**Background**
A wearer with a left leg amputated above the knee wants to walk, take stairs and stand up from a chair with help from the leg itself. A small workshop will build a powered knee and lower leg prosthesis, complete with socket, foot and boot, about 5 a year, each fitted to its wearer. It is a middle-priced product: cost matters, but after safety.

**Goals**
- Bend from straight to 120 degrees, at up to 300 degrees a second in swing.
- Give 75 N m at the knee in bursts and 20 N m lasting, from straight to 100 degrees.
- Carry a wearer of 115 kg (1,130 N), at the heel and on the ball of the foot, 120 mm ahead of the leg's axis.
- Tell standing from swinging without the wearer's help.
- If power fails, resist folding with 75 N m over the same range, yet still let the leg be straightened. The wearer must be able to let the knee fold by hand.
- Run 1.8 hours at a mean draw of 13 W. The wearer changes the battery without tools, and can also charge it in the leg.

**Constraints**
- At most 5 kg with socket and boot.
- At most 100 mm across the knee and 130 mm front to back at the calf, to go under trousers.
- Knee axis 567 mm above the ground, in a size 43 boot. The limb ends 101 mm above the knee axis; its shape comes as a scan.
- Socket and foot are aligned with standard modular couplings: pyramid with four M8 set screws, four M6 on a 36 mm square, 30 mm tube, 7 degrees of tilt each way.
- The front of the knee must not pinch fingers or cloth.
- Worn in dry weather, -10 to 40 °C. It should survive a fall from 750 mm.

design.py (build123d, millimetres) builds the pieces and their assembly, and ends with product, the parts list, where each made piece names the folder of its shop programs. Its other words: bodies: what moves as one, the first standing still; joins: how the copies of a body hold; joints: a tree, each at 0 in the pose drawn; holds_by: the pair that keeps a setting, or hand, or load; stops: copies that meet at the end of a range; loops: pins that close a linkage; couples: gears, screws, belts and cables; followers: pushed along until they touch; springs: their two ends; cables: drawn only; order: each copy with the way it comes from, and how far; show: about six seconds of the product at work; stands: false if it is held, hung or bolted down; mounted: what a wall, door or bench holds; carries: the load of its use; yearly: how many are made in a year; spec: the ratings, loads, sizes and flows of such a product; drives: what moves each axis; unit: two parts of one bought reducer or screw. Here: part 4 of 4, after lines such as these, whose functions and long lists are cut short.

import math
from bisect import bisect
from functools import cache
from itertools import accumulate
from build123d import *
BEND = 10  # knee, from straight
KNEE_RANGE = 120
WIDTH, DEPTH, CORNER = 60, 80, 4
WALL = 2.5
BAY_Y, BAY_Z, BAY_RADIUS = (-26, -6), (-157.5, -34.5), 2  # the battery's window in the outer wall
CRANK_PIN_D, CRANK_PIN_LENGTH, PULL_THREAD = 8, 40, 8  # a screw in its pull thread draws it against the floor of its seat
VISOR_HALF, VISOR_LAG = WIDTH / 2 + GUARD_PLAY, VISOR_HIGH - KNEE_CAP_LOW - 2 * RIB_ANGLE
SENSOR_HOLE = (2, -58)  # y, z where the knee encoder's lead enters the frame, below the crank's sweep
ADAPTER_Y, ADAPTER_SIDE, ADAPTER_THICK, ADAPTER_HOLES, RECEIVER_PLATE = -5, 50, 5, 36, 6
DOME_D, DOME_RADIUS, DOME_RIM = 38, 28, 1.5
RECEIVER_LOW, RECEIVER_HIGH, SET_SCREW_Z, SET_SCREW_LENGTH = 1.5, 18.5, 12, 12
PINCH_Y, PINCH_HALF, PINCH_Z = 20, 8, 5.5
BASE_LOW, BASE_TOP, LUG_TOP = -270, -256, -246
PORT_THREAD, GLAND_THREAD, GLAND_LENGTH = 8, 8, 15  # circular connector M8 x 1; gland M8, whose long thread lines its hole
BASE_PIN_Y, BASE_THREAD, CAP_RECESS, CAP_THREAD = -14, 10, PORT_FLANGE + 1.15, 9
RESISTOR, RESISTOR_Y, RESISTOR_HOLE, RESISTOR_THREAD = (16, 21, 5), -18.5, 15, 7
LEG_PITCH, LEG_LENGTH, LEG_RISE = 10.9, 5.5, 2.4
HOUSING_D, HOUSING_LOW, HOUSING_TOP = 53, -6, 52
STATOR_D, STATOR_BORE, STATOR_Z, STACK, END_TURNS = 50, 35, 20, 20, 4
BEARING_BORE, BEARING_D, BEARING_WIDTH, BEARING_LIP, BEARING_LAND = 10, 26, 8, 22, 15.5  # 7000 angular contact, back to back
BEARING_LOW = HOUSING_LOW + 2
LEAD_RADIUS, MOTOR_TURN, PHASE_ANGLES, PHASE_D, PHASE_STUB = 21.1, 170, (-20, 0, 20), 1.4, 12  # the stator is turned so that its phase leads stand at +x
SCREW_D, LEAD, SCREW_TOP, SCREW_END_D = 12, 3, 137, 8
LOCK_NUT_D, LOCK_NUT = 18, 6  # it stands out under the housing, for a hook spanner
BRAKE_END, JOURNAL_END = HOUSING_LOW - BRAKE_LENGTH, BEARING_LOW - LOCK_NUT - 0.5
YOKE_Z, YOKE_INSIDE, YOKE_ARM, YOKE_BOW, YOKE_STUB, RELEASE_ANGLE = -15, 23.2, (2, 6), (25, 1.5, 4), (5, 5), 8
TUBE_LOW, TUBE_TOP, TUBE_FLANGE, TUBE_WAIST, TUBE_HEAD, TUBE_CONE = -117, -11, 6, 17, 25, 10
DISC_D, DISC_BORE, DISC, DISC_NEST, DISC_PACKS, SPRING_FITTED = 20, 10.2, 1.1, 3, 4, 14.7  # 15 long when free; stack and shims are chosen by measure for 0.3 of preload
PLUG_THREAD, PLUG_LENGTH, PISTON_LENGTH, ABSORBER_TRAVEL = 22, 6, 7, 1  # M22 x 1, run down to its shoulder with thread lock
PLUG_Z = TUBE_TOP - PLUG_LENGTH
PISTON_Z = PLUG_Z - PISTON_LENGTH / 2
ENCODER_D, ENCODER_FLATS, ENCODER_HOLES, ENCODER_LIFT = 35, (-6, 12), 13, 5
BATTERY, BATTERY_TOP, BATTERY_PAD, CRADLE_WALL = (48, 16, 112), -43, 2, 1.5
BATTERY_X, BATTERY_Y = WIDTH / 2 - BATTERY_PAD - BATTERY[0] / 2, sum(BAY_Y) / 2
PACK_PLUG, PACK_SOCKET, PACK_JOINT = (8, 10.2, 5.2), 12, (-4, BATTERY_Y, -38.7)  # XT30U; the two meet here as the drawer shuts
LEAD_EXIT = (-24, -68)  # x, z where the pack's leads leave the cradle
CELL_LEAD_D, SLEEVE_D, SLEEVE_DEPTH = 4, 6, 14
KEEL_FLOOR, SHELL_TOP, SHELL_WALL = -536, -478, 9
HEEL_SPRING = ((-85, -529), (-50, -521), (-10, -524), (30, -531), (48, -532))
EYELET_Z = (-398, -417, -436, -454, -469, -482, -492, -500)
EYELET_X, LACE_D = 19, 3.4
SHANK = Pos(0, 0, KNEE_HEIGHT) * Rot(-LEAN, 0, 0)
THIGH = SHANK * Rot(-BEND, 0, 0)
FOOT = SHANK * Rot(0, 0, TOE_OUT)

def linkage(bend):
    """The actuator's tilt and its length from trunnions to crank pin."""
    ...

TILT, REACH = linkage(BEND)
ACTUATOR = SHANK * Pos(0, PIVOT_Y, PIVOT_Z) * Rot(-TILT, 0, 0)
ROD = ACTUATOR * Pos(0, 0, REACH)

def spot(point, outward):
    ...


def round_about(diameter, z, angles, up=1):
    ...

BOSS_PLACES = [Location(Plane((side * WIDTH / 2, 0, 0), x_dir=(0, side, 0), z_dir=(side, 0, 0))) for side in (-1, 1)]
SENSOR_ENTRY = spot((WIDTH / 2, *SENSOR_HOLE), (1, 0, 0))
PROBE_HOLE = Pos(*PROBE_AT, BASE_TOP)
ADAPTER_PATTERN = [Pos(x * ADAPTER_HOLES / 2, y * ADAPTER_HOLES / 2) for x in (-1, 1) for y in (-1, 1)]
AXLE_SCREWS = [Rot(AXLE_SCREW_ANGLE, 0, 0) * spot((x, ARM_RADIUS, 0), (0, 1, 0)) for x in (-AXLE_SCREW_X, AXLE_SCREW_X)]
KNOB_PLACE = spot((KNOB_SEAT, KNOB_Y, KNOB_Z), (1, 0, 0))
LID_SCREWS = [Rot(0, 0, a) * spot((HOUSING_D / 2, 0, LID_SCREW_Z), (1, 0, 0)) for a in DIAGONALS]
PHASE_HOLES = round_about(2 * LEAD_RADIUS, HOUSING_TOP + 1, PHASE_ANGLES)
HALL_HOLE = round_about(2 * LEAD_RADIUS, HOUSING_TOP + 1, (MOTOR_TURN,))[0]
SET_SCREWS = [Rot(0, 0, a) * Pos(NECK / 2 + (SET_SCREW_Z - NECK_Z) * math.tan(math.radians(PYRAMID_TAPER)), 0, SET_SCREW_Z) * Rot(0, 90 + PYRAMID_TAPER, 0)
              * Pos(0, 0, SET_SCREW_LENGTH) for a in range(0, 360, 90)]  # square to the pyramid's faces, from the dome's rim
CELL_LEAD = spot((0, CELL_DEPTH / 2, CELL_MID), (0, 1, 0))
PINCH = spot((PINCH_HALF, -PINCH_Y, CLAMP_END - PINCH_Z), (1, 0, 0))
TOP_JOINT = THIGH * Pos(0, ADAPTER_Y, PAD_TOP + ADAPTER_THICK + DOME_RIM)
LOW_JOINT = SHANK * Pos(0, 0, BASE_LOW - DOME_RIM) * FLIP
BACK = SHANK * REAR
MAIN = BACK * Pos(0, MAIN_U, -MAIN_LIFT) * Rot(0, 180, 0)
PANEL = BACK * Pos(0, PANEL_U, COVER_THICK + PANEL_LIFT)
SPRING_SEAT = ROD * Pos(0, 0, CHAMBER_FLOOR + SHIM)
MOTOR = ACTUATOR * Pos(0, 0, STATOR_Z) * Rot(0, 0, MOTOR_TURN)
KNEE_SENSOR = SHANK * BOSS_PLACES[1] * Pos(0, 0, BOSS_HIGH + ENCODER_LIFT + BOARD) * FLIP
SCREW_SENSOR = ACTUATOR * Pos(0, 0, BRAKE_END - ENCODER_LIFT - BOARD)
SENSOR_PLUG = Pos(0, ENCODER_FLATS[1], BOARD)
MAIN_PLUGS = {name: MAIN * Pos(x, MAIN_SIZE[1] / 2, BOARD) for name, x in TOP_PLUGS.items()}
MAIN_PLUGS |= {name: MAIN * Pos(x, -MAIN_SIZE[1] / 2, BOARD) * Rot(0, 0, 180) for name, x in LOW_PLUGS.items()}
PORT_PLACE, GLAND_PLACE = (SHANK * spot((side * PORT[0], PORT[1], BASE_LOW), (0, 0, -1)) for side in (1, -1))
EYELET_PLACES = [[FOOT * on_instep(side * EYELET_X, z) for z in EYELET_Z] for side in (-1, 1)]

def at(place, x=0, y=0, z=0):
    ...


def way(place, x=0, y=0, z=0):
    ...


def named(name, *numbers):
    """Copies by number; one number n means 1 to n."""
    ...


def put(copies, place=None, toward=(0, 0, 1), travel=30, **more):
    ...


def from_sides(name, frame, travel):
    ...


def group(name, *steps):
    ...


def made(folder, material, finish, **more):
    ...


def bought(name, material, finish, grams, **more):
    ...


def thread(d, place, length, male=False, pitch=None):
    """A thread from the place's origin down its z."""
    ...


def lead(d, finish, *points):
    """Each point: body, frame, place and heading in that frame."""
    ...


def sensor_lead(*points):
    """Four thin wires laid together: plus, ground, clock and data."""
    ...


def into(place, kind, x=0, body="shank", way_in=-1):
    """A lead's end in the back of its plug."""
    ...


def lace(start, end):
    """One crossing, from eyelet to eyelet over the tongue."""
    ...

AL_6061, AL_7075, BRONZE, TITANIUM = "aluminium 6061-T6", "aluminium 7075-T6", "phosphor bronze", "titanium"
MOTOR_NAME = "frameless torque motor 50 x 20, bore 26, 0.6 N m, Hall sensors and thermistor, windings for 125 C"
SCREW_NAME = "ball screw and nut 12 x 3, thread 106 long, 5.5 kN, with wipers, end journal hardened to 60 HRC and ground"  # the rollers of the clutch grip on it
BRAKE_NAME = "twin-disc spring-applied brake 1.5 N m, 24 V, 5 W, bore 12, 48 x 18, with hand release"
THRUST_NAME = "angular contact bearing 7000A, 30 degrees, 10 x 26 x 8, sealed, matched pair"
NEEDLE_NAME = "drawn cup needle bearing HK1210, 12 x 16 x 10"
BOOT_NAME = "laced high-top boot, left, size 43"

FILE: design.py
FOOT_NAME = "carbon leaf foot with foam shell, left, size 26, for 115 kg"
RECEIVER_THREADS = [thread(8, place, 6.4) for place in SET_SCREWS]
X, NO_X, Y, NO_Y, Z, NO_Z = (1, 0, 0), (-1, 0, 0), (0, 1, 0), (0, -1, 0), (0, 0, 1), (0, 0, -1)
WEARER, BALL_Y = 1130, -120  # newtons of a wearer of 115 kg, and where the ball of the foot bears them at toe-off
POLES = ((-1, "red rubber"), (1, "black rubber"))
BOARD_PLUGS = ["Battery plug-1", "Motor plug-1", *named("Hall plug", 2), *named("Sensor plug", 2, 3), "Resistor plug-1", "Base plug-1", "Brake plug-1"]
STROKE = [linkage(bend)[1] - REACH for bend in (KNEE_RANGE, 0)]
SWING = [TILT - f(linkage(bend)[0] for bend in range(KNEE_RANGE + 1)) for f in (max, min)]

product = {
    "name": "Powered knee and lower leg prosthesis",
    "yearly": 5,
    "pieces": {
        "Shank frame": made("shank_frame", AL_6061, "#a9acaf matt anodised aluminium"),
        "Knee boss": made("knee_boss", AL_7075, "aluminium"),
        "Stop bar": made("stop_bar", AL_7075, "aluminium"),
        "Stop sleeve": made("stop_sleeve", "alloy steel 42CrMo4", "blackened steel"),
        "Bumper": made("bumper", "TPU", "black rubber"),
        "Stop block": made("stop_block", AL_7075, "aluminium"),
        "Stop pad": made("stop_pad", "TPU", "black rubber"),
        "Base block": made("base_block", AL_7075, "aluminium"),
        "Port cap": made("port_cap", "brass C360", "brass", threads=[thread(PORT_THREAD, Pos(0, 0, -CAP_RECESS), CAP_THREAD, pitch=1)]),
        "Rear cover": made("rear_cover", "aluminium 5052-H32", "aluminium"),
        "Service cover": made("service_cover", "PA12", "black plastic"),
        "Battery cradle": made("battery_cradle", "PA12", "black plastic"),
        "Battery drawer": made("battery_drawer", "PA12", "black plastic"),
        "Encoder cover": made("encoder_cover", "PA12", "black plastic"),
        "Button guard": made("button_guard", "PA12", "black plastic"),
        "Knee cap": made("knee_cap", "PA12", "black plastic"),
        "Knee visor": made("knee_visor", "PA12", "black plastic"),
        "Knee shield": made("knee_shield", "PA12", "black plastic"),
        "Knee rotor": made("knee_rotor", AL_7075, "aluminium"),
        "Knee axle": made("knee_axle", "case-hardening steel 16MnCr5", "bright steel"),
        "Socket": made("socket", "PA12", "#2b2c2e plastic"),
        "Socket plate": made("socket_plate", "aluminium 5052-H32", "aluminium"),
        "Actuator housing": made("actuator_housing", AL_7075, "aluminium"),
        "Motor lid": made("motor_lid", AL_6061, "aluminium"),
        "Trunnion pin": made("trunnion_pin", "alloy steel 42CrMo4", "blackened steel"),
        "Bearing ring": made("bearing_ring", AL_7075, "aluminium"),
        "Rotor hub": made("rotor_hub", AL_7075, "aluminium"),
        "Push tube": made("push_tube", AL_7075, "aluminium", threads=[thread(PLUG_THREAD, Pos(0, 0, TUBE_TOP), TUBE_TOP - PLUG_Z - 2, pitch=1)]),
        "Absorber plug": made("absorber_plug", BRONZE, "bronze", threads=[thread(PLUG_THREAD, Pos(0, 0, TUBE_TOP), TUBE_TOP - PLUG_Z, True, 1)]),
        "Absorber piston": made("absorber_piston", BRONZE, "bronze"),
        "Rod eye": made("rod_eye", "alloy steel 42CrMo4", "blackened steel"),
        "Eye bush": made("eye_bush", BRONZE, "bronze"),
        "Pylon": made("pylon", AL_7075, "aluminium"),
        "Load cell": made("load_cell", "alloy steel 42CrMo4", "nickel"),
        "Gauge cover": made("gauge_cover", "stainless steel 304", "stainless steel"),
        "Ankle block": made("ankle_block", AL_7075, "aluminium"),
        "Main board": made("main_board", "FR4", "green"),
        "Switch board": made("switch_board", "FR4", "black"),
        "Encoder board": made("encoder_board", "FR4", "green"),
        "Motor stator": bought(MOTOR_NAME, "laminated silicon steel, with the copper in its slots", "steel", 112),
        "Motor windings": bought(MOTOR_NAME, "copper, potted", "copper", 43),
        "Motor leads": bought(MOTOR_NAME, "copper wire in ptfe, glass-epoxy board", "green", 2),
        "Motor rotor": bought(MOTOR_NAME, "steel ring with neodymium magnets", "nickel", 63),
        "Ball screw": bought(SCREW_NAME, "bearing steel", "bright steel", 115, threads=[thread(BEARING_BORE, Pos(0, 0, BEARING_LOW + 1), BEARING_LOW + 1 - JOURNAL_END, True, 0.75)]),
        "Ball nut": bought(SCREW_NAME, "bearing steel", "grey steel", 82),
        "Lock nut": bought("slotted bearing lock nut M10 x 0.75, self-locking", "steel", "blackened steel", 7, threads=[thread(BEARING_BORE, Pos(), LOCK_NUT, pitch=0.75)]),
        "Key": bought("parallel key DIN6885 A 3 x 3 x 10, steel C45", "steel C45", "bright steel", 0.66),
        "Brake body": bought(BRAKE_NAME, "mild steel S235", "zinc steel", 140, threads=[thread(3, place, 5) for place in round_about(2 * ENCODER_HOLES, BRAKE_END, (0, 180), -1)]),
        "Brake disc": bought(BRAKE_NAME, "steel hub, aluminium discs with linings", "black linings", 18),
        "Release yoke": bought(BRAKE_NAME, "mild steel S235", "zinc steel", 10, threads=[thread(3, KNOB_PLACE, 5)]),
        "Roller clutch": bought("drawn cup roller clutch HF0812, 8 x 12 x 12, 3.15 N m", "case-hardened sheet steel", "bright steel", 3.5),
        "Thrust bearing outer ring": bought(THRUST_NAME, "bearing steel", "bright steel", 12.5),
        "Thrust bearing inner ring": bought(THRUST_NAME, "bearing steel", "bright steel", 6.5),
        "Absorber spring": bought("stack of 12 disc springs DIN 2093 A 20, 20 x 10.2 x 1.1, in four packs of three", "spring steel", "blackened steel", 24),
        "Spring shim": bought("hardened shim ring 14 x 20 x 0.5, steel, DIN 988", "spring steel", "steel", 0.63),
        "Floor sleeve": bought("aluminium round spacer M6 x 14, plain, outside 10", "aluminium", "aluminium", 1.75),
        "Knee bearing cup": bought(NEEDLE_NAME, "case-hardened sheet steel", "bright steel", 2.53),
        "Knee needles": bought(NEEDLE_NAME, "bearing steel 100Cr6 needles in a steel cage", "bright steel", 2.07),
        "Thrust washer": bought("composite thrust washer 12 x 20 x 1", "PTFE on bronze", "bronze", 1.5),
        "Shim ring": bought("shim ring 12 x 18 x 0.5, steel, DIN 988", "steel strip, cold rolled", "steel", 0.555),
        "Trunnion bush": bought("flanged composite bush 8 x 10 x 5, flange 15", "steel-backed bronze with PTFE", "tin", 1.8),
        "Trunnion washer": bought("composite thrust washer 10 x 18 x 2", "PTFE on bronze", "bronze", 2.7),
        "Pin screw": bought("set screw with dog point ISO 4028 M4 x 8, thread lock", "steel", "blackened steel", 0.55, threads=[thread(4, Pos(), 6, True)]),
        "Crank pin": bought("hardened dowel pin 8 m6 x 40, ground, with pull thread, ISO 8735", "hardened steel", "bright steel", 14.3, threads=[thread(5, Pos(0, 0, CRANK_PIN_LENGTH), PULL_THREAD)]),
        "Cross pin": bought("slotted spring pin ISO 8752 4 x 24, heavy duty, 11.24 kN", "spring steel", "oiled spring steel", 1.4),
        "Locating pin": bought("slotted spring pin ISO 8752 3 x 8, heavy duty, 6.32 kN", "spring steel", "oiled spring steel", 0.26),
        "Encoder magnet": {"bought": "MAGNET 6x3"},  # magnetised across its diameter
        "Port ring": {"bought": "ORING 8x1.5"},
        "Encoder spacer": bought("aluminium round spacer M3 x 5, plain, outside 6", "aluminium", "aluminium", 0.27),
        "Battery": bought("lithium polymer battery 44.4 V 0.6 Ah, 25 C, charge 2 C, with balancing protection board and thermistor", "lithium polymer cells in shrink film", "#1f4f9c plastic", 175),
        "Charging socket": bought("circular connector M8 A, panel socket, 3 pins, 60 V, 3 A", "nickel-plated brass", "nickel", 5,
                                  threads=[thread(PORT_THREAD, Pos(), 7, True, 1), thread(PORT_THREAD, Pos(0, 0, 9.5), 7.5, True, 1)]),
        "Cable gland": bought("brass cable gland M8 x 1.25, long thread, for cable 3 to 5", "nickel-plated brass", "nickel", 9.5, threads=[thread(GLAND_THREAD, Pos(), GLAND_LENGTH, True)]),
        "Strain relief": bought("rubber strain relief sleeve for cable 4", "rubber", "black rubber", 0.5),
        "Lead bush": bought("rubber bush for a 4.5 mm hole, bore 3", "rubber", "black rubber", 0.05),
        "Battery pad": bought("double-sided adhesive foam pad 16 x 112 x 2", "foam", "grey foam", 0.6),
        "Pack plug": bought("XT30U cable plug with socket contacts, 2 pins, 15 A", "PA6", "yellow plastic", 1),
        "Pack socket": bought("XT30U cable socket with pin contacts, 2 pins, 15 A", "PA6", "yellow plastic", 0.8),
        "Brake resistor": bought("thick film power resistor 10 ohm, 150 W, TO-247, insulated back, on thermal grease", "epoxy on a ceramic plate", "black plastic", 4),
        "Base thermistor": bought("NTC thermistor 10 kohm, in a sleeve 3 x 6", "epoxy", "black plastic", 0.1),
        "Strain gauge": bought("full-bridge shear strain gauge 350 ohm, with solder terminals", "polyimide foil", "#b9772a plastic", 0.1),
        "Cell potting": bought("silicone potting compound", "silicone", "black rubber", 0.15),
        "Thermal pad": bought("soft thermal pad 36 x 30 x 3.5, 3 W/m K", "silicone", "#8aa3b8 rubber", 9),
        "Battery plug": bought("XT30PW board connector with plug, 2 pins, 15 A", "PA6", "yellow plastic", 2.5),
        "Motor plug": bought("MR30PW board connector with plug, 3 pins, 15 A", "PA6", "yellow plastic", 3.5),
        "Hall plug": bought("JST SH board connector with plug, 6 pins", "PA6", "white plastic", 0.2),
        "Sensor plug": bought("JST SH board connector with plug, 4 pins", "PA6", "white plastic", 0.15),
        "Resistor plug": bought("Micro-Fit 3.0 board connector with plug, 2 pins, 8.5 A", "PA6", "black plastic", 1.5),
        "Base plug": bought("PicoBlade board connector with plug, 4 pins, 1 A", "PA6", "white plastic", 0.25),
        "Brake plug": bought("PicoBlade board connector with plug, 2 pins, 1 A", "PA6", "white plastic", 0.15),
        "Pin header": bought("pin header 1 x 6, 2.54 mm, long pins", "PA6", "black plastic", 0.5),
        "Pin socket": bought("pin socket 1 x 6, 2.54 mm", "PA6", "black plastic", 0.6),
        "Stop button": bought("latching stop button switch with cap, two poles, 0.1 A", "PA6", "black plastic", 2),
        "Buzzer": bought("buzzer 12 x 9.5, 3 V", "ABS", "black plastic", 1.6),
        "Tape": bought("polyimide tape 12 wide", "polyimide film", "#c98a1b plastic", 0.8, flexible=True),
        "Knee pyramid": bought("four-hole pyramid adapter, 136 kg", TITANIUM, "titanium", 60),
        "Base pyramid": bought("pyramid adapter with M10 centre bolt, 136 kg", TITANIUM, "titanium", 34, threads=[thread(10, spot((0, 0, -DOME_RIM), NO_Z), 14)]),
        "Socket adapter": bought("four-hole pyramid receiver, 136 kg", TITANIUM, "titanium", 65,
                                 threads=RECEIVER_THREADS + [thread(6, Pos(0, 0, RECEIVER_HIGH + RECEIVER_PLATE) * place, RECEIVER_PLATE) for place in ADAPTER_PATTERN]),
        "Tube clamp": bought("tube clamp adapter for 30 mm pylons, 136 kg", TITANIUM, "bright steel", 75, threads=RECEIVER_THREADS + [thread(5, PINCH * Pos(0, 0, -PINCH_HALF - 0.75), PINCH_HALF - 0.75)]),
        "Suction valve": bought("one-way expulsion valve 16 for suction sockets, nylon body", "PA6", "grey plastic", 3),
        "End pad": bought("two-part closed-cell polyurethane foam for socket end pads", "foam", "#d8c9b0 foam", 18),
        "Foot spring": bought(FOOT_NAME, "carbon fibre laminate", "black plastic", 190),
        "Foot shell": bought(FOOT_NAME, "foam", "#d9b394 foam", 180),
        "Boot sole": bought(BOOT_NAME, "rubber", "#e8e2d2 rubber", 240),
        "Boot vamp": bought(BOOT_NAME, "leather", "#17181c leather", 90),
        "Boot quarter": bought(BOOT_NAME, "fabric", "#5c5856 fabric", 45),
        "Boot counter": bought(BOOT_NAME, "leather", "#17181c leather", 25),
        "Boot eyelet": bought(BOOT_NAME, "brass", "blackened steel", 0.3),
        "Thumb screw": bought("knurled thumb screw M3 x 6, with collar, head 12 x 7.5, nylon patch", "stainless steel", "stainless steel", 3.6, threads=[thread(3, Pos(), 6, True)]),
        "Drawer screw": bought("knurled thumb screw M3 x 10, with collar, head 12 x 7.5, nylon patch", "stainless steel", "stainless steel", 3.7, threads=[thread(3, Pos(), 10, True)]),
        "Drawer insert": {"bought": "INSERT M3x4"},
        "Foot washer": {"bought": "ISO7089 M6"},
        "Clinch nut": {"bought": "CLINCH M3"},
        "Bridge nut": {"bought": "CLINCH M4"},
        "Short standoff": {"bought": "STANDOFF M3x5"},
        "Long standoff": {"bought": "STANDOFF M3x16"},
        # Class 10.9, cap screws 12.9. The ring screws get 0.6 N m only, since their ring bears on the bearing and stands clear of the housing.
        # Boss screws get 0.7 N m in the thin wall, foot bolts 9, the pyramid bolt 50 and the cell bolts 60.
        **{name: {"bought": f"{size}, thread lock", "finish": "zinc steel" if "7380" in size else "blackened steel"} for name, size in {
            "Socket screw": "ISO7380 M6x25", "Alignment screw": "ISO4026 M8x12", "Pyramid screw": "ISO10642 M6x14", "Axle screw": "ISO4026 M5x6", "Boss screw": "ISO10642 M3x10",
            "Stop screw": "ISO7380 M5x16", "Encoder cover screw": "ISO7380 M3x16", "Base screw": "ISO7380 M5x10", "Pyramid bolt": "ISO10642 M10x25", "Cover screw": "ISO7380 M4x10",
            "Bridge screw": "ISO7380 M4x8", "Board screw": "ISO7380 M3x6", "Ring screw": "ISO10642 M3x10", "Lid screw": "ISO7380 M3x6", "Brake screw": "ISO7380 M3x25",
            "Encoder screw": "ISO7380 M3x10", "Nut screw": "ISO7380 M4x12", "Pinch screw": "ISO4762 M5x16", "Cell bolt": "ISO4762 M10x20", "Foot bolt": "ISO4762 M6x20",
            "Block screw": "ISO7380 M4x12", "Knee cap screw": "ISO7380 M3x12", "Crank screw": "ISO10642 M5x12", "Resistor screw": "ISO7380 M3x10", "Guard screw": "ISO7380 M3x10",
            "Shield screw": "ISO7380 M3x6"}.items()},
    },
    "bodies": {
        "thigh": ["Socket-1", "Socket plate-1", "End pad-1", *named("Socket screw", 4), "Suction valve-1", "Socket adapter-1", *named("Alignment screw", 4), "Knee pyramid-1",
                  *named("Pyramid screw", 4), "Knee rotor-1", "Knee axle-1", *named("Axle screw", 2), "Crank pin-1", "Crank screw-1", "Encoder magnet-1", *named("Knee needles", 2),
                  *named("Floor sleeve", 4), "Knee cap-1", *named("Knee cap screw", 2)],
        "shank": ["Shank frame-1", *named("Knee boss", 2), *named("Knee bearing cup", 2), *named("Boss screw", 8), *named("Shim ring", 2), *named("Thrust washer", 2), "Stop bar-1", *named("Bumper", 2),
                  *named("Stop sleeve", 2), *named("Stop screw", 2), "Stop block-1", "Stop pad-1", "Knee shield-1", *named("Block screw", 2), *named("Trunnion bush", 2), *named("Trunnion washer", 2),
                  "Battery drawer-1", "Pack plug-1", "Pack socket-1", "Drawer insert-1", "Drawer screw-1", *named("Brake resistor", 2), *named("Resistor screw", 2), "Base thermistor-1",
                  "Button guard-1", "Guard screw-1",
                  "Battery-1", "Battery pad-1", "Battery cradle-1", "Lead bush-1", "Encoder board-1", *named("Sensor plug", 3), *named("Encoder spacer", 2),
                  "Encoder cover-1", *named("Encoder cover screw", 2), "Base block-1", *named("Base screw", 5), "Pyramid bolt-1", *named("Locating pin", 3), "Base pyramid-1",
                  "Charging socket-1", "Port ring-1", "Port cap-1", "Cable gland-1", "Rear cover-1", *named("Cover screw", 2), *named("Bridge screw", 2), *named("Bridge nut", 2), *named("Clinch nut", 2),
                  *named("Short standoff", 4), *named("Long standoff", 4), "Thermal pad-1", "Main board-1", "Pin header-1", "Battery plug-1", "Motor plug-1", *named("Hall plug", 2),
                  "Resistor plug-1", "Base plug-1", "Brake plug-1", "Switch board-1", "Pin socket-1", "Stop button-1", "Buzzer-1", *named("Board screw", 7), "Tape-1", "Service cover-1", *named("Thumb screw", 2),
                  "Tube clamp-1", *named("Alignment screw", 5, 6, 7, 8), "Pinch screw-1", "Pylon-1", "Load cell-1", *named("Strain gauge", 2), *named("Gauge cover", 2), "Strain relief-1",
                  "Cell potting-1", "Shield screw-1", *named("Cell bolt", 2), "Ankle block-1", "Foot spring-1", *named("Foot washer", 4), *named("Foot bolt", 4), "Foot shell-1",
                  "Boot sole-1", "Boot vamp-1", "Boot quarter-1", "Boot counter-1", *named("Boot eyelet", 2 * len(EYELET_Z))],
        "actuator": ["Actuator housing-1", *named("Trunnion pin", 2), *named("Pin screw", 2), *named("Thrust bearing outer ring", 2), "Bearing ring-1", *named("Ring screw", 4), "Motor stator-1",
                     "Motor windings-1", "Motor leads-1", "Motor lid-1", *named("Lead bush", 2, 3, 4, 5), *named("Lid screw", 4), "Brake body-1", *named("Brake screw", 3), "Encoder board-2", "Sensor plug-4",
                     *named("Encoder spacer", 3, 4), *named("Encoder screw", 2)],
        # The brake's discs turn with the screw while the knee bends, and may stay behind on the roller clutch while it straightens
        "screw": ["Ball screw-1", *named("Thrust bearing inner ring", 2), "Key-1", "Rotor hub-1", "Motor rotor-1", "Brake disc-1", "Roller clutch-1", "Lock nut-1", "Encoder magnet-2"],
        "push rod": ["Ball nut-1", *named("Nut screw", 4), "Push tube-1", "Absorber spring-1", "Spring shim-1", "Absorber plug-1"],
        "rod eye": ["Rod eye-1", *named("Eye bush", 2), "Absorber piston-1", "Cross pin-1", "Spring shim-2"],
        "release": ["Release yoke-1", "Thumb screw-3"],
        "visor": ["Knee visor-1"],
    },
    "joins": [
        ["End pad-1", "Socket-1", "glue"],  # the foam bonds itself as it cures
        ["Suction valve-1", "Socket-1", "glue"], *[[part, "Socket-1", "glue"] for part in ("Socket plate-1", *named("Floor sleeve", 4))],
        ["Encoder magnet-1", "Knee axle-1", "glue"], ["Encoder magnet-2", "Ball screw-1", "glue"],
        *[[f"Knee bearing cup-{k}", f"Knee boss-{k}", "press"] for k in (1, 2)],
        *[[bumper, "Stop bar-1", "glue"] for bumper in named("Bumper", 2)], ["Stop pad-1", "Stop block-1", "glue"],
        *[[bush, "Shank frame-1", "press"] for bush in named("Trunnion bush", 2)],
        *[[washer, "Shank frame-1", "glue"] for washer in named("Trunnion washer", 2)], ["Roller clutch-1", "Brake disc-1", "press"],
        ["Battery pad-1", "Battery drawer-1", "glue"], ["Pack plug-1", "Battery drawer-1", "glue"], ["Pack socket-1", "Battery cradle-1", "glue"], ["Drawer insert-1", "Battery cradle-1", "press"],
        ["Battery pad-1", "Battery-1", "glue"], *[[nut, "Shank frame-1", "press"] for nut in named("Bridge nut", 2)],
        ["Lead bush-1", "Shank frame-1", "glue"], *[[bush, "Motor lid-1", "glue"] for bush in named("Lead bush", 2, 3, 4, 5)], ["Tape-1", "Shank frame-1", "glue"], ["Thermal pad-1", "Rear cover-1", "glue"],
        ["Locating pin-1", "Base block-1", "press"], ["Locating pin-2", "Load cell-1", "press"], ["Locating pin-3", "Load cell-1", "press"],
        *[[insert, "Rear cover-1", "press"] for insert in (*named("Clinch nut", 2), *named("Short standoff", 4), *named("Long standoff", 4))],
        ["Brake resistor-1", "Brake resistor-2", "solder"], ["Base thermistor-1", "Base block-1", "glue"],
        *[[part, "Main board-1", "solder"] for part in ("Pin header-1", *BOARD_PLUGS)],
        *[[part, "Switch board-1", "solder"] for part in ("Pin socket-1", "Stop button-1", "Buzzer-1")],
        ["Sensor plug-1", "Encoder board-1", "solder"], ["Sensor plug-4", "Encoder board-2", "solder"],
        ["Motor stator-1", "Actuator housing-1", "glue"], ["Motor rotor-1", "Rotor hub-1", "glue"],
        *[[pin, "Actuator housing-1", "glue"] for pin in named("Trunnion pin", 2)],  # retaining compound, against fretting
        ["Spring shim-1", "Push tube-1", "glue"], ["Spring shim-2", "Absorber piston-1", "glue"],
        ["Cross pin-1", "Absorber piston-1", "press"], *[[bush, "Rod eye-1", "press"] for bush in named("Eye bush", 2)],
        ["Tube clamp-1", "Pylon-1", "clamp"], *[[part, "Load cell-1", "glue"] for part in (*named("Strain gauge", 2), *named("Gauge cover", 2), "Strain relief-1", "Cell potting-1")],
    ],
    "joints": [
        {"name": "knee", "type": "hinge", "on": "thigh", "moves": "shank", "at": at(SHANK), "axis": list(X), "range": [-BEND, KNEE_RANGE - BEND]},
        {"name": "trunnion", "type": "hinge", "on": "shank", "moves": "actuator", "at": at(ACTUATOR), "axis": list(X), "range": [round(v, 2) for v in SWING]},
        {"name": "stroke", "type": "slide", "on": "actuator", "moves": "push rod", "at": at(ROD, z=TUBE_LOW), "axis": way(ROD, *Z), "range": [round(v, 2) for v in STROKE]},
        {"name": "absorber", "type": "slide", "on": "push rod", "moves": "rod eye", "at": at(ROD, z=PISTON_Z), "axis": way(ROD, *Z), "range": [-ABSORBER_TRAVEL, 0]},
        {"name": "motor", "type": "hinge", "on": "actuator", "moves": "screw", "at": at(ACTUATOR), "axis": way(ACTUATOR, *Z)},
        {"name": "release", "type": "hinge", "on": "actuator", "moves": "release", "at": at(ACTUATOR, z=YOKE_Z), "axis": list(X), "range": [0, RELEASE_ANGLE],
         "holds_by": ["Release yoke-1", "Brake body-1"]},
        # The visor turns on the knee axis, and is measured here from the cap: it lies on the frame until the cap's rib takes it along
        {"name": "visor", "type": "hinge", "on": "thigh", "moves": "visor", "at": at(SHANK), "axis": list(X), "range": [-BEND, VISOR_LAG - BEND]},
    ],
    "loops": [{"between": ["rod eye", "thigh"], "at": at(ROD), "axis": list(X)}],
    "couples": [{"follows": "motor", "drive": "stroke", "ratio": -360 / LEAD, "between": ["Ball screw-1", "Ball nut-1"], "unit": True}],
    "stops": [{"joint": "knee", "at": -BEND, "between": ["Knee rotor-1", "Stop pad-1"]}, {"joint": "visor", "at": VISOR_LAG - BEND, "between": ["Knee visor-1", "Knee cap-1"]},
              {"joint": "absorber", "at": 0, "between": ["Absorber piston-1", "Absorber plug-1"]}, {"joint": "absorber", "at": -ABSORBER_TRAVEL, "between": ["Rod eye-1", "Push tube-1"]}],
    # The disc springs keep the piston on the plug until the rod pushes with more than their preload
    "followers": [{"joint": "absorber", "between": ["Absorber piston-1", "Absorber plug-1"], "toward": 1}, {"joint": "visor", "between": ["Knee visor-1", "Shank frame-1"], "toward": 1}],
    "springs": [{"copy": "Absorber spring-1", "from": ["push rod", at(SPRING_SEAT)], "to": ["rod eye", at(SPRING_SEAT, z=SPRING_FITTED)]}],
    # 0.6 and 1.7 N m at the motor, 90% through the screw. The rod's lever is 24 with the knee straight, 31 at 15 degrees, 40 near 60 and 33 at 90: 50 to 84 to 1.
    # The ratings are the least from straight to 107 degrees. Beyond, where the wearer sits or kneels, they fall to 60% at full bend
    # Without power the brake holds at least 82 N m against bending over the same range, and its roller clutch lets the knee straighten.
    # To sit down or free the leg, the wearer pushes the release knob on the outer side, and the knee folds for as long as it is held.
    "drives": [{"joint": "knee", "by": ["Motor stator-1", "Motor rotor-1"], "rated": 27, "peak": 76, "speed": 300, "brake": True}],
    # Rails: battery 44.4 V, 15 A peak -> drawer's plug -> fuse -> main board; 12 V, 0.3 A for the gate drivers and 3.3 V, 0.2 A for the logic, from two step-down converters.
    # Motor: three-phase bridge behind the cut-off transistor, 6.3 A lasting and 18 A peak, by the three phase leads. Hall sensors and thermistor: timer and analogue inputs, by the Hall lead.
    # Brake: low-side switch on the cut-off rail, pulled in at 24 V, 0.21 A and held at 12 V, 1.3 W, by the brake lead. Encoders: 3.3 V and a two-wire bus each, by their leads.
    # DC link: four hybrid polymer capacitors of 1.5 A each and 74 uF of ceramics, 25 at this voltage, share the ripple, 3.2 A lasting and 9 A peak.
    # Brake resistors: 5 ohm together, by the resistor lead. A shunt reads the pack's current, and the chopper takes all that would charge it with over 1.2 A, or at all when it is full,
    # and holds the rail under 53 V once the pack is cut off. It takes 314 W from a flat pack's 39.6 V, which with the pack's share covers the 320 W of braking at peak torque and full speed.
    # Base thermistor: analogue input, by the base plug. A minute on stairs warms the base by 16 K; at 48 C the buzzer sounds and the controller brakes in the windings instead.
    # At 95 C in the windings it sounds again, and from 105 C the brake closes as the knee comes straight, until they have cooled.
    # Load cell: 3.3 V and an instrumentation amplifier for each face, by six cores in the outside loop. The brake closes when the two signals part or one is lost.
    # An analogue input on each bridge's output closes it too when that leaves 1.65 V, half the supply: a broken supply core would bring both signals to zero alike.
    # Charging socket: fuse and diode to the battery, 0.3 A, by the base plug.
    # Stop button: on the switch board, through the pin header; it opens the cut-off transistor and shorts the gate of the brake's switch, so that the brake closes even while the motor generates.
    # Leads are threaded through their bushes before the contacts go into the plugs. The four upper leads have 60 or more of slack in the cradle's clips:
    # they are plugged in with the rear cover held off, and the lower five through its window. The pack is dead to the leg once its drawer is pulled.
    "cables": [
        *[lead(2, finish, ("shank", SHANK, (20, BATTERY_Y + 2.5 * k, BATTERY_TOP), (-1, 0, 0.6)), ("shank", SHANK * Pos(PACK_JOINT), (PACK_PLUG[0], 2.5 * k, 0), NO_X)) for k, finish in POLES],
        *[lead(2, finish, ("shank", SHANK * Pos(PACK_JOINT), (-PACK_SOCKET, 2.5 * k, 0), NO_X), ("shank", SHANK * Pos(PACK_JOINT), (-PACK_SOCKET - 2, 2.5 * k, 0), NO_X),
               ("shank", SHANK, (LEAD_EXIT[0] - 0.5, BATTERY_Y + 2.5 * k, -45), NO_Z),
               ("shank", SHANK, (LEAD_EXIT[0], BAY_Y[1], LEAD_EXIT[1] + 2.5 * k), (0, 1, -0.8)), ("shank", SHANK, (-23.5, 0.5 + 1.2 * k, -84), NO_Z), ("shank", SHANK, (-23.5, 8, -98 + 1.2 * k), Y),
               ("shank", SHANK, (-23.5, 15.5 - 1.2 * k, -84), Z), ("shank", SHANK, (-23.5, 26, -70 - 1.2 * k), Y), ("shank", SHANK, (-22 + k, 41 - k, -110), (0.05, 0.1, -1)),
               into(MAIN_PLUGS["battery"], "XT30", 2.5 * k)) for k, finish in POLES],
        *[lead(PHASE_D, finish, ("actuator", ACTUATOR * hole, (0, 0, STATOR_Z + STACK + END_TURNS + PHASE_STUB - HOUSING_TOP - 1), Z), ("actuator", ACTUATOR * hole, (0, 0, 12), Z),
               ("shank", SHANK, (23, 14 + 3 * k, -121), Z), ("shank", SHANK, (23, 27, -92 - 3 * k), Y), ("shank", SHANK, (21.5 - 1.6 * k, 40 - k, -112), NO_Z), into(MAIN_PLUGS["phases"], "MR30", -3.5 * k))
          for k, hole, finish in zip((-1, 0, 1), PHASE_HOLES, ("red rubber", "black rubber", "white rubber"))],
        lead(2.5, "grey rubber", ("actuator", MOTOR, (LEAD_RADIUS, 0, STACK + END_TURNS + 1.8), Z), ("actuator", ACTUATOR * HALL_HOLE, (0, 0, 12), Z),
             ("shank", SHANK, (-23, 17, -121), Z), ("shank", SHANK, (-22.5, 27, -97), (0.2, 1, 0)), ("shank", SHANK, (-13, 39, -112), (0.4, 0.25, -1)), into(MAIN_PLUGS["hall"], "SH6")),
        *sensor_lead(into(KNEE_SENSOR * SENSOR_PLUG, "SH4", way_in=1), ("shank", SHANK, (WIDTH / 2 + 3.5, 1, -29), NO_Z), ("shank", SHANK, (WIDTH / 2 + 4.3, SENSOR_HOLE[0], SENSOR_HOLE[1] + 6), NO_Z),
                     ("shank", SHANK * SENSOR_ENTRY, (0, 0, 0), NO_Z), ("shank", SHANK * SENSOR_ENTRY, (0, 0, -WALL), NO_Z), ("shank", SHANK, (22.5, 2, -66), NO_Z),
                     ("shank", SHANK, (23.5, 1, -84), NO_Z), ("shank", SHANK, (23.5, 8, -96), Y), ("shank", SHANK, (23.5, 15, -84), Z), ("shank", SHANK, (23.5, 26, -70), Y),
                     ("shank", SHANK, (18, 42, -105), (-0.3, 0.1, -1)), ("shank", SHANK, (6, 44, -130), (-0.3, 0, -1)), into(MAIN_PLUGS["knee"], "SH4")),
        *sensor_lead(into(SCREW_SENSOR * SENSOR_PLUG, "SH4", body="actuator", way_in=1), ("actuator", ACTUATOR, (-3, 19.5, -28.5), (-0.3, 1, -0.1)),
                     ("shank", SHANK, (1, 26, -253.5), (1, 0.3, 0)), ("shank", SHANK, (9, 27.5, -250), (0.6, 0, 1)), into(MAIN_PLUGS["screw"], "SH4")),
        *[lead(1, finish, ("actuator", ACTUATOR, (-15 + 0.6 * k, 11, BRAKE_END), NO_Z), ("shank", SHANK, (-11 + 0.6 * k, 19 - 0.6 * k, -251), (0.8, 1, 0)),
               ("shank", SHANK, (-3 + 0.6 * k, 28 - 0.6 * k, -248), (1, 0.3, 0.6)), into(MAIN_PLUGS["brake"], "PicoBlade 2", -0.6 * k)) for k, finish in POLES],
        *[lead(1, finish, ("shank", PORT_PLACE, (1.5 * k, 0.85, -10.5), NO_Z), ("shank", SHANK, (-15, 27 - 0.8 * k, -254), X),
               into(MAIN_PLUGS["base"], "PicoBlade 4", 1.25 - 0.6 * k)) for k, finish in POLES],
        *[lead(0.8, "white rubber", ("shank", SHANK * PROBE_HOLE, (0.5 * k, 0, 0), (0, 1, 1)), ("shank", SHANK, (-9 + 0.5 * k, 2, -255), (0.2, 1, 0)), ("shank", SHANK, (-7.5 + 0.5 * k, 22, -255), Y),
               into(MAIN_PLUGS["base"], "PicoBlade 4", -1.25 - 0.6 * k)) for k, _ in POLES],
        *[lead(1.6, finish, ("shank", SHANK, (0, RESISTOR_Y + k * LEG_PITCH / 2, BASE_TOP + LEG_RISE), (-0.4 * k, 1, 0.25 - 0.35 * k)),
               ("shank", SHANK, (-1 - 2.5 * k, -11.5 + k, -252.6 - 1.4 * k), (-0.2, 1, -0.3)), ("shank", SHANK, (-3 - k, 2, -255), Y), ("shank", SHANK, (-6 - k, 14 - k, -253.6), (-1, 1, 0)),
               ("shank", SHANK, (-17.5 - 1.2 * k, 19 - 1.2 * k, -252), (-0.6, 0.7, 0.4)), into(MAIN_PLUGS["resistor"], "Micro-Fit", 1.5 * k)) for k, finish in POLES],
        lead(CELL_LEAD_D, "black rubber", ("shank", FOOT * CELL_LEAD, (0, 0, -12), Z), ("shank", FOOT * CELL_LEAD, (0, 0, 14), Z), ("shank", SHANK, (-4, 56, -358), (-0.2, 1, 0.15)),
             ("shank", SHANK, (-17, 80, -336), (-0.45, 0.1, 0.9)), ("shank", SHANK, (-24, 66, -306), (0.3, -0.7, 0.6)), ("shank", SHANK, (5, 33, -299), (0.75, -0.6, 0.3)),
             ("shank", GLAND_PLACE, (0, 0, 12), NO_Z), ("shank", GLAND_PLACE, (0, 0, -GLAND_LENGTH), NO_Z), into(MAIN_PLUGS["cell"], "SH6")),
        *[lace(EYELET_PLACES[side][k], EYELET_PLACES[1 - side][k + 1]) for side in (0, 1) for k in range(len(EYELET_Z) - 1)],
        lace(EYELET_PLACES[0][-1], EYELET_PLACES[1][-1]),
        lead(LACE_D, "black fabric", ("shank", EYELET_PLACES[0][0], (0, 0, 1.2), Z), ("shank", FOOT, (4, -64, -398), (1, -0.7, 0)), ("shank", FOOT, (17, -84, -408), NO_Z),
             ("shank", FOOT, (15, -71, -421), (-0.1, 1, 0)), ("shank", FOOT, (6, -59, -406), (-0.4, 0.2, 1))),
        lead(LACE_D, "black fabric", ("shank", EYELET_PLACES[1][0], (0, 0, 1.2), Z), ("shank", FOOT, (12, -63, -418), NO_Z), ("shank", FOOT, (15, -77, -444), (0, -0.2, -1)),
             ("shank", FOOT, (13, -67, -457), (-0.3, 1, -0.5))),
    ],
    "order": [
        group("absorber", put("Rod eye-1"), put("Eye bush-1", ROD, NO_X), put("Eye bush-2", ROD, X), put("Absorber plug-1", ROD, NO_Z), put("Absorber piston-1", ROD, NO_Z), put("Spring shim-2", ROD, NO_Z)),
        group("push rod",
              put("Push tube-1"), put("Spring shim-1", ROD, Z), put("Absorber spring-1", ROD, Z), put("@absorber", ROD, Z, 40), put("Cross pin-1", ROD, X)),
        group("rotor", put("Rotor hub-1"), put("Motor rotor-1", ACTUATOR, NO_Z, 40)),
        group("screw",
              put(["Ball screw-1", "Ball nut-1"]), put("@push rod", ROD, Z, 60), put(named("Nut screw", 4), ROD, NO_Z, 15), put("Key-1", ACTUATOR, X, 10), put("@rotor", ACTUATOR, NO_Z, 80)),
        group("brake", put(["Brake body-1", "Brake disc-1", "Release yoke-1"]), put("Roller clutch-1", ACTUATOR, NO_Z, 15)),
        group("screw encoder", put("Encoder board-2"), put("Sensor plug-4", SCREW_SENSOR, Z, 10)),
        group("actuator",
              put("Actuator housing-1"),
              put(["Thrust bearing outer ring-1", "Thrust bearing inner ring-1"], ACTUATOR, Z, 60), put(["Thrust bearing outer ring-2", "Thrust bearing inner ring-2"], ACTUATOR, Z, 60),
              put("Bearing ring-1", ACTUATOR, Z, 50), put(named("Ring screw", 4), ACTUATOR, Z, 50),
              put(["Motor stator-1", "Motor windings-1", "Motor leads-1"], ACTUATOR, Z, 40), put("Motor lid-1", ACTUATOR, Z, 20), put(named("Lead bush", 2, 3, 4, 5), ACTUATOR, Z, 10),
              *[put(f"Lid screw-{k}", ACTUATOR * place, Z, 12) for k, place in enumerate(LID_SCREWS, 1)],
              put("@screw", ACTUATOR, Z, 85), put("Lock nut-1", ACTUATOR, NO_Z, 25), put("@brake", ACTUATOR, NO_Z), put(named("Brake screw", 3), ACTUATOR, NO_Z),
              put("Encoder magnet-2", ACTUATOR, NO_Z, 10), put(named("Encoder spacer", 3, 4), ACTUATOR, NO_Z, 10),
              put("@screw encoder", ACTUATOR, NO_Z, 15), put(named("Encoder screw", 2), ACTUATOR, NO_Z, 15)),
        *[group(f"boss {k}", put(f"Knee boss-{k}"), put([f"Knee bearing cup-{k}", f"Knee needles-{k}"], SHANK * place, Z, 15)) for k, place in enumerate(BOSS_PLACES, 1)],
        group("extension stop", put("Stop block-1"), put("Stop pad-1", SHANK, Z, 10)),
        group("cradle",
              put("Battery cradle-1"), put("Drawer insert-1", SHANK, X, 10), put("Pack socket-1", SHANK, X, 35), put("Stop bar-1", SHANK, X, 60), put("Bumper-1", SHANK, NO_X, 20), put("Bumper-2", SHANK, X, 20)),
        group("battery", put("Battery drawer-1"), put("Battery pad-1", SHANK, NO_X, 55), put(["Battery-1", "Pack plug-1"], SHANK, NO_X, 55)),
        group("knee encoder", put("Encoder board-1"), put("Sensor plug-1", KNEE_SENSOR, Z, 10)),
        group("base",
              put("Base block-1"), put("Locating pin-1", SHANK, NO_Z, 10), put("Base pyramid-1", SHANK, NO_Z, 15), put("Pyramid bolt-1", SHANK, Z),
              put("Brake resistor-1", SHANK, Z, 15), put("Brake resistor-2", SHANK, Z, 15), put([*named("Resistor screw", 2), "Base thermistor-1"], SHANK, Z, 15),
              put(["Charging socket-1", "Cable gland-1"], SHANK, NO_Z, 20), put("Port ring-1", SHANK, NO_Z, 10), put("Port cap-1", SHANK, NO_Z, 15)),
        group("main board",
              put("Main board-1"), put(BOARD_PLUGS, MAIN, Z, 10), put("Pin header-1", MAIN, NO_Z, 15)),
        group("switch board", put("Switch board-1"), put(["Stop button-1", "Buzzer-1"], PANEL, Z, 10), put("Pin socket-1", PANEL, NO_Z, 12)),
        group("rear cover",
              put("Rear cover-1"), put(named("Short standoff", 4), BACK, Z, 10), put([*named("Long standoff", 4), *named("Clinch nut", 2)], BACK, NO_Z, 20), put("Thermal pad-1", BACK, NO_Z, 10),
              put("@main board", BACK, NO_Z, 20), put(named("Board screw", 4), BACK, NO_Z, 12),
              put("@switch board", BACK, Z, 15), put("Button guard-1", BACK, Z, 25), put([*named("Board screw", 5, 6, 7), "Guard screw-1"], BACK, Z, 25)),
        group("foot",
              put("Load cell-1"), *from_sides("Strain gauge", FOOT, 20), put("Strain relief-1", FOOT, Y, 15), *from_sides("Gauge cover", FOOT, 10),
              put("Cell potting-1", in_place="poured"), put("Shield screw-1", FOOT, NO_Y, 10),
              put("Locating pin-2", FOOT, Z, 10), put("Locating pin-3", FOOT, NO_Z, 10), put("Pylon-1", FOOT, Z, 15), put("Cell bolt-1", FOOT, Z, 50),
              put("Ankle block-1", FOOT, NO_Z, 15), put("Cell bolt-2", FOOT, NO_Z, 75), put(["Foot spring-1", "Foot shell-1"], FOOT, Y, 80),
              put(named("Foot washer", 4), FOOT, Y, 10), put(named("Foot bolt", 4), FOOT, Y, 25)),
        group("socket",
              put("Socket-1"), put("Suction valve-1", THIGH, NO_X, 15), put(named("Floor sleeve", 4), THIGH, NO_Z, 10), put("Socket adapter-1", THIGH, NO_Z, 10), put("Socket plate-1", THIGH, Z, 250),
              put(named("Socket screw", 4), THIGH, Z, 250), put("End pad-1", THIGH, Z, 250)),  # the pad is poured and cures in place
        put("Shank frame-1"), put(named("Bridge nut", 2), SHANK, NO_Y, 5),
        *from_sides("Trunnion bush", SHANK, 10), put("Trunnion washer-1", SHANK, X, 5), put("Trunnion washer-2", SHANK, NO_X, 5),

        put("@actuator", SHANK, Z, 290), *from_sides("Trunnion pin", SHANK, 20), put(named("Pin screw", 2), ACTUATOR, Y, 40), put("Thumb screw-3", SHANK, X, 15),
        put("@cradle", SHANK, Z, 200), *from_sides("Stop sleeve", SHANK, 20), *from_sides("Stop screw", SHANK, 20), put("@extension stop", SHANK, Z, 20),
        put("Knee shield-1", SHANK, NO_Y, 20), put(named("Block screw", 2), SHANK, NO_Y),
        put("Knee visor-1", SHANK, (0, -0.8, 0.6), 75), put("Knee rotor-1", THIGH, (0, 0.5, 0.87), 60), put("Knee axle-1", SHANK, X, 80), put(named("Axle screw", 2), THIGH * AXLE_SCREWS[0], Z, 10),
        *from_sides("Shim ring", SHANK, 15), *from_sides("Thrust washer", SHANK, 15),
        put("@boss 1", SHANK, NO_X, 15), put("@boss 2", SHANK, X, 15), put(named("Boss screw", 4), SHANK, NO_X, 15), put(named("Boss screw", 5, 6, 7, 8), SHANK, X, 15),
        put("Crank pin-1", SHANK, X, 55), put("Crank screw-1", SHANK, NO_X, 20), put("Knee cap-1", THIGH, NO_Y, 50), put(named("Knee cap screw", 2), THIGH, NO_Y, 15),
        put("Knee pyramid-1", THIGH, Z, 10), put(named("Pyramid screw", 4), THIGH, Z, 20),
        put(["Encoder magnet-1", "Lead bush-1"], SHANK, X, 10), put(named("Encoder spacer", 2), SHANK, X, 10), put("@knee encoder", SHANK, X, 15), put("Encoder cover-1", SHANK, X, 20),
        put(named("Encoder cover screw", 2), SHANK, X, 20),
        put("@base", SHANK, NO_Z, 30), put(named("Base screw", 1, 3), SHANK, NO_X, 15), put(named("Base screw", 2, 4), SHANK, X, 15), put("Base screw-5", SHANK, NO_Y, 15),
        put("@rear cover", BACK, Z, 20), put(named("Cover screw", 2), BACK, Z, 15), put(named("Bridge screw", 2), SHANK, Y, 12), put("Tape-1", in_place="wound"),
        put("Service cover-1", path=[way(BACK, 0, 1.5, 0), way(BACK, 0, 0, 15)]), put(named("Thumb screw", 2), BACK, Z, 12),
        put("@battery", SHANK, X, 60), put("Drawer screw-1", SHANK, X, 15),
        put("Tube clamp-1", SHANK, NO_Z, 25), *[put(f"Alignment screw-{k}", LOW_JOINT * place, Z, 12) for k, place in enumerate(SET_SCREWS, 5)],
        put("@foot", SHANK, NO_Z, 40), put("Pinch screw-1", SHANK, X, 20),
        put("Boot sole-1", FOOT, NO_Z, 30), put(["Boot vamp-1", "Boot quarter-1", "Boot counter-1", *named("Boot eyelet", 2 * len(EYELET_Z))], in_place="tied"),
        put("@socket", THIGH, Z, 25), *[put(f"Alignment screw-{k}", TOP_JOINT * place, Z, 12) for k, place in enumerate(SET_SCREWS, 1)],
    ],
    "show": [{"move": {"knee": 15 - BEND}, "seconds": 0.5}, {"move": {"knee": 3 - BEND}, "seconds": 0.7}, {"move": {"knee": 62 - BEND}, "seconds": 1},
             {"move": {"knee": -BEND}, "seconds": 1}, {"move": {"knee": 100 - BEND}, "seconds": 1.6}, {"move": {"knee": 0}, "seconds": 1.4}],
    "stands": False, "mounted": ["Socket-1"],  # held on the wearer's thigh by suction
    "spec": {"grams": 3850, "volts": 44.4, "watts": 13, "run_hours": 1.8, "use": "worn on the body, in dry weather", "celsius": [-10, 40], "g2_per_hz": 0.02, "drop_mm": 750,
             "loads": [{"joint": "knee", "newton_metres": 75},
                       *[{"on": "Foot spring-1", "newtons": WEARER, "way": way(SHANK, *Z), "at": at(FOOT, 0, y, KEEL_FLOOR)} for y in (BALL_Y, HEEL_SPRING[-1][0])]]},
    "carries": [{"on": ["Foot spring-1"], "newtons": WEARER, "way": way(SHANK, *Z)}],
}
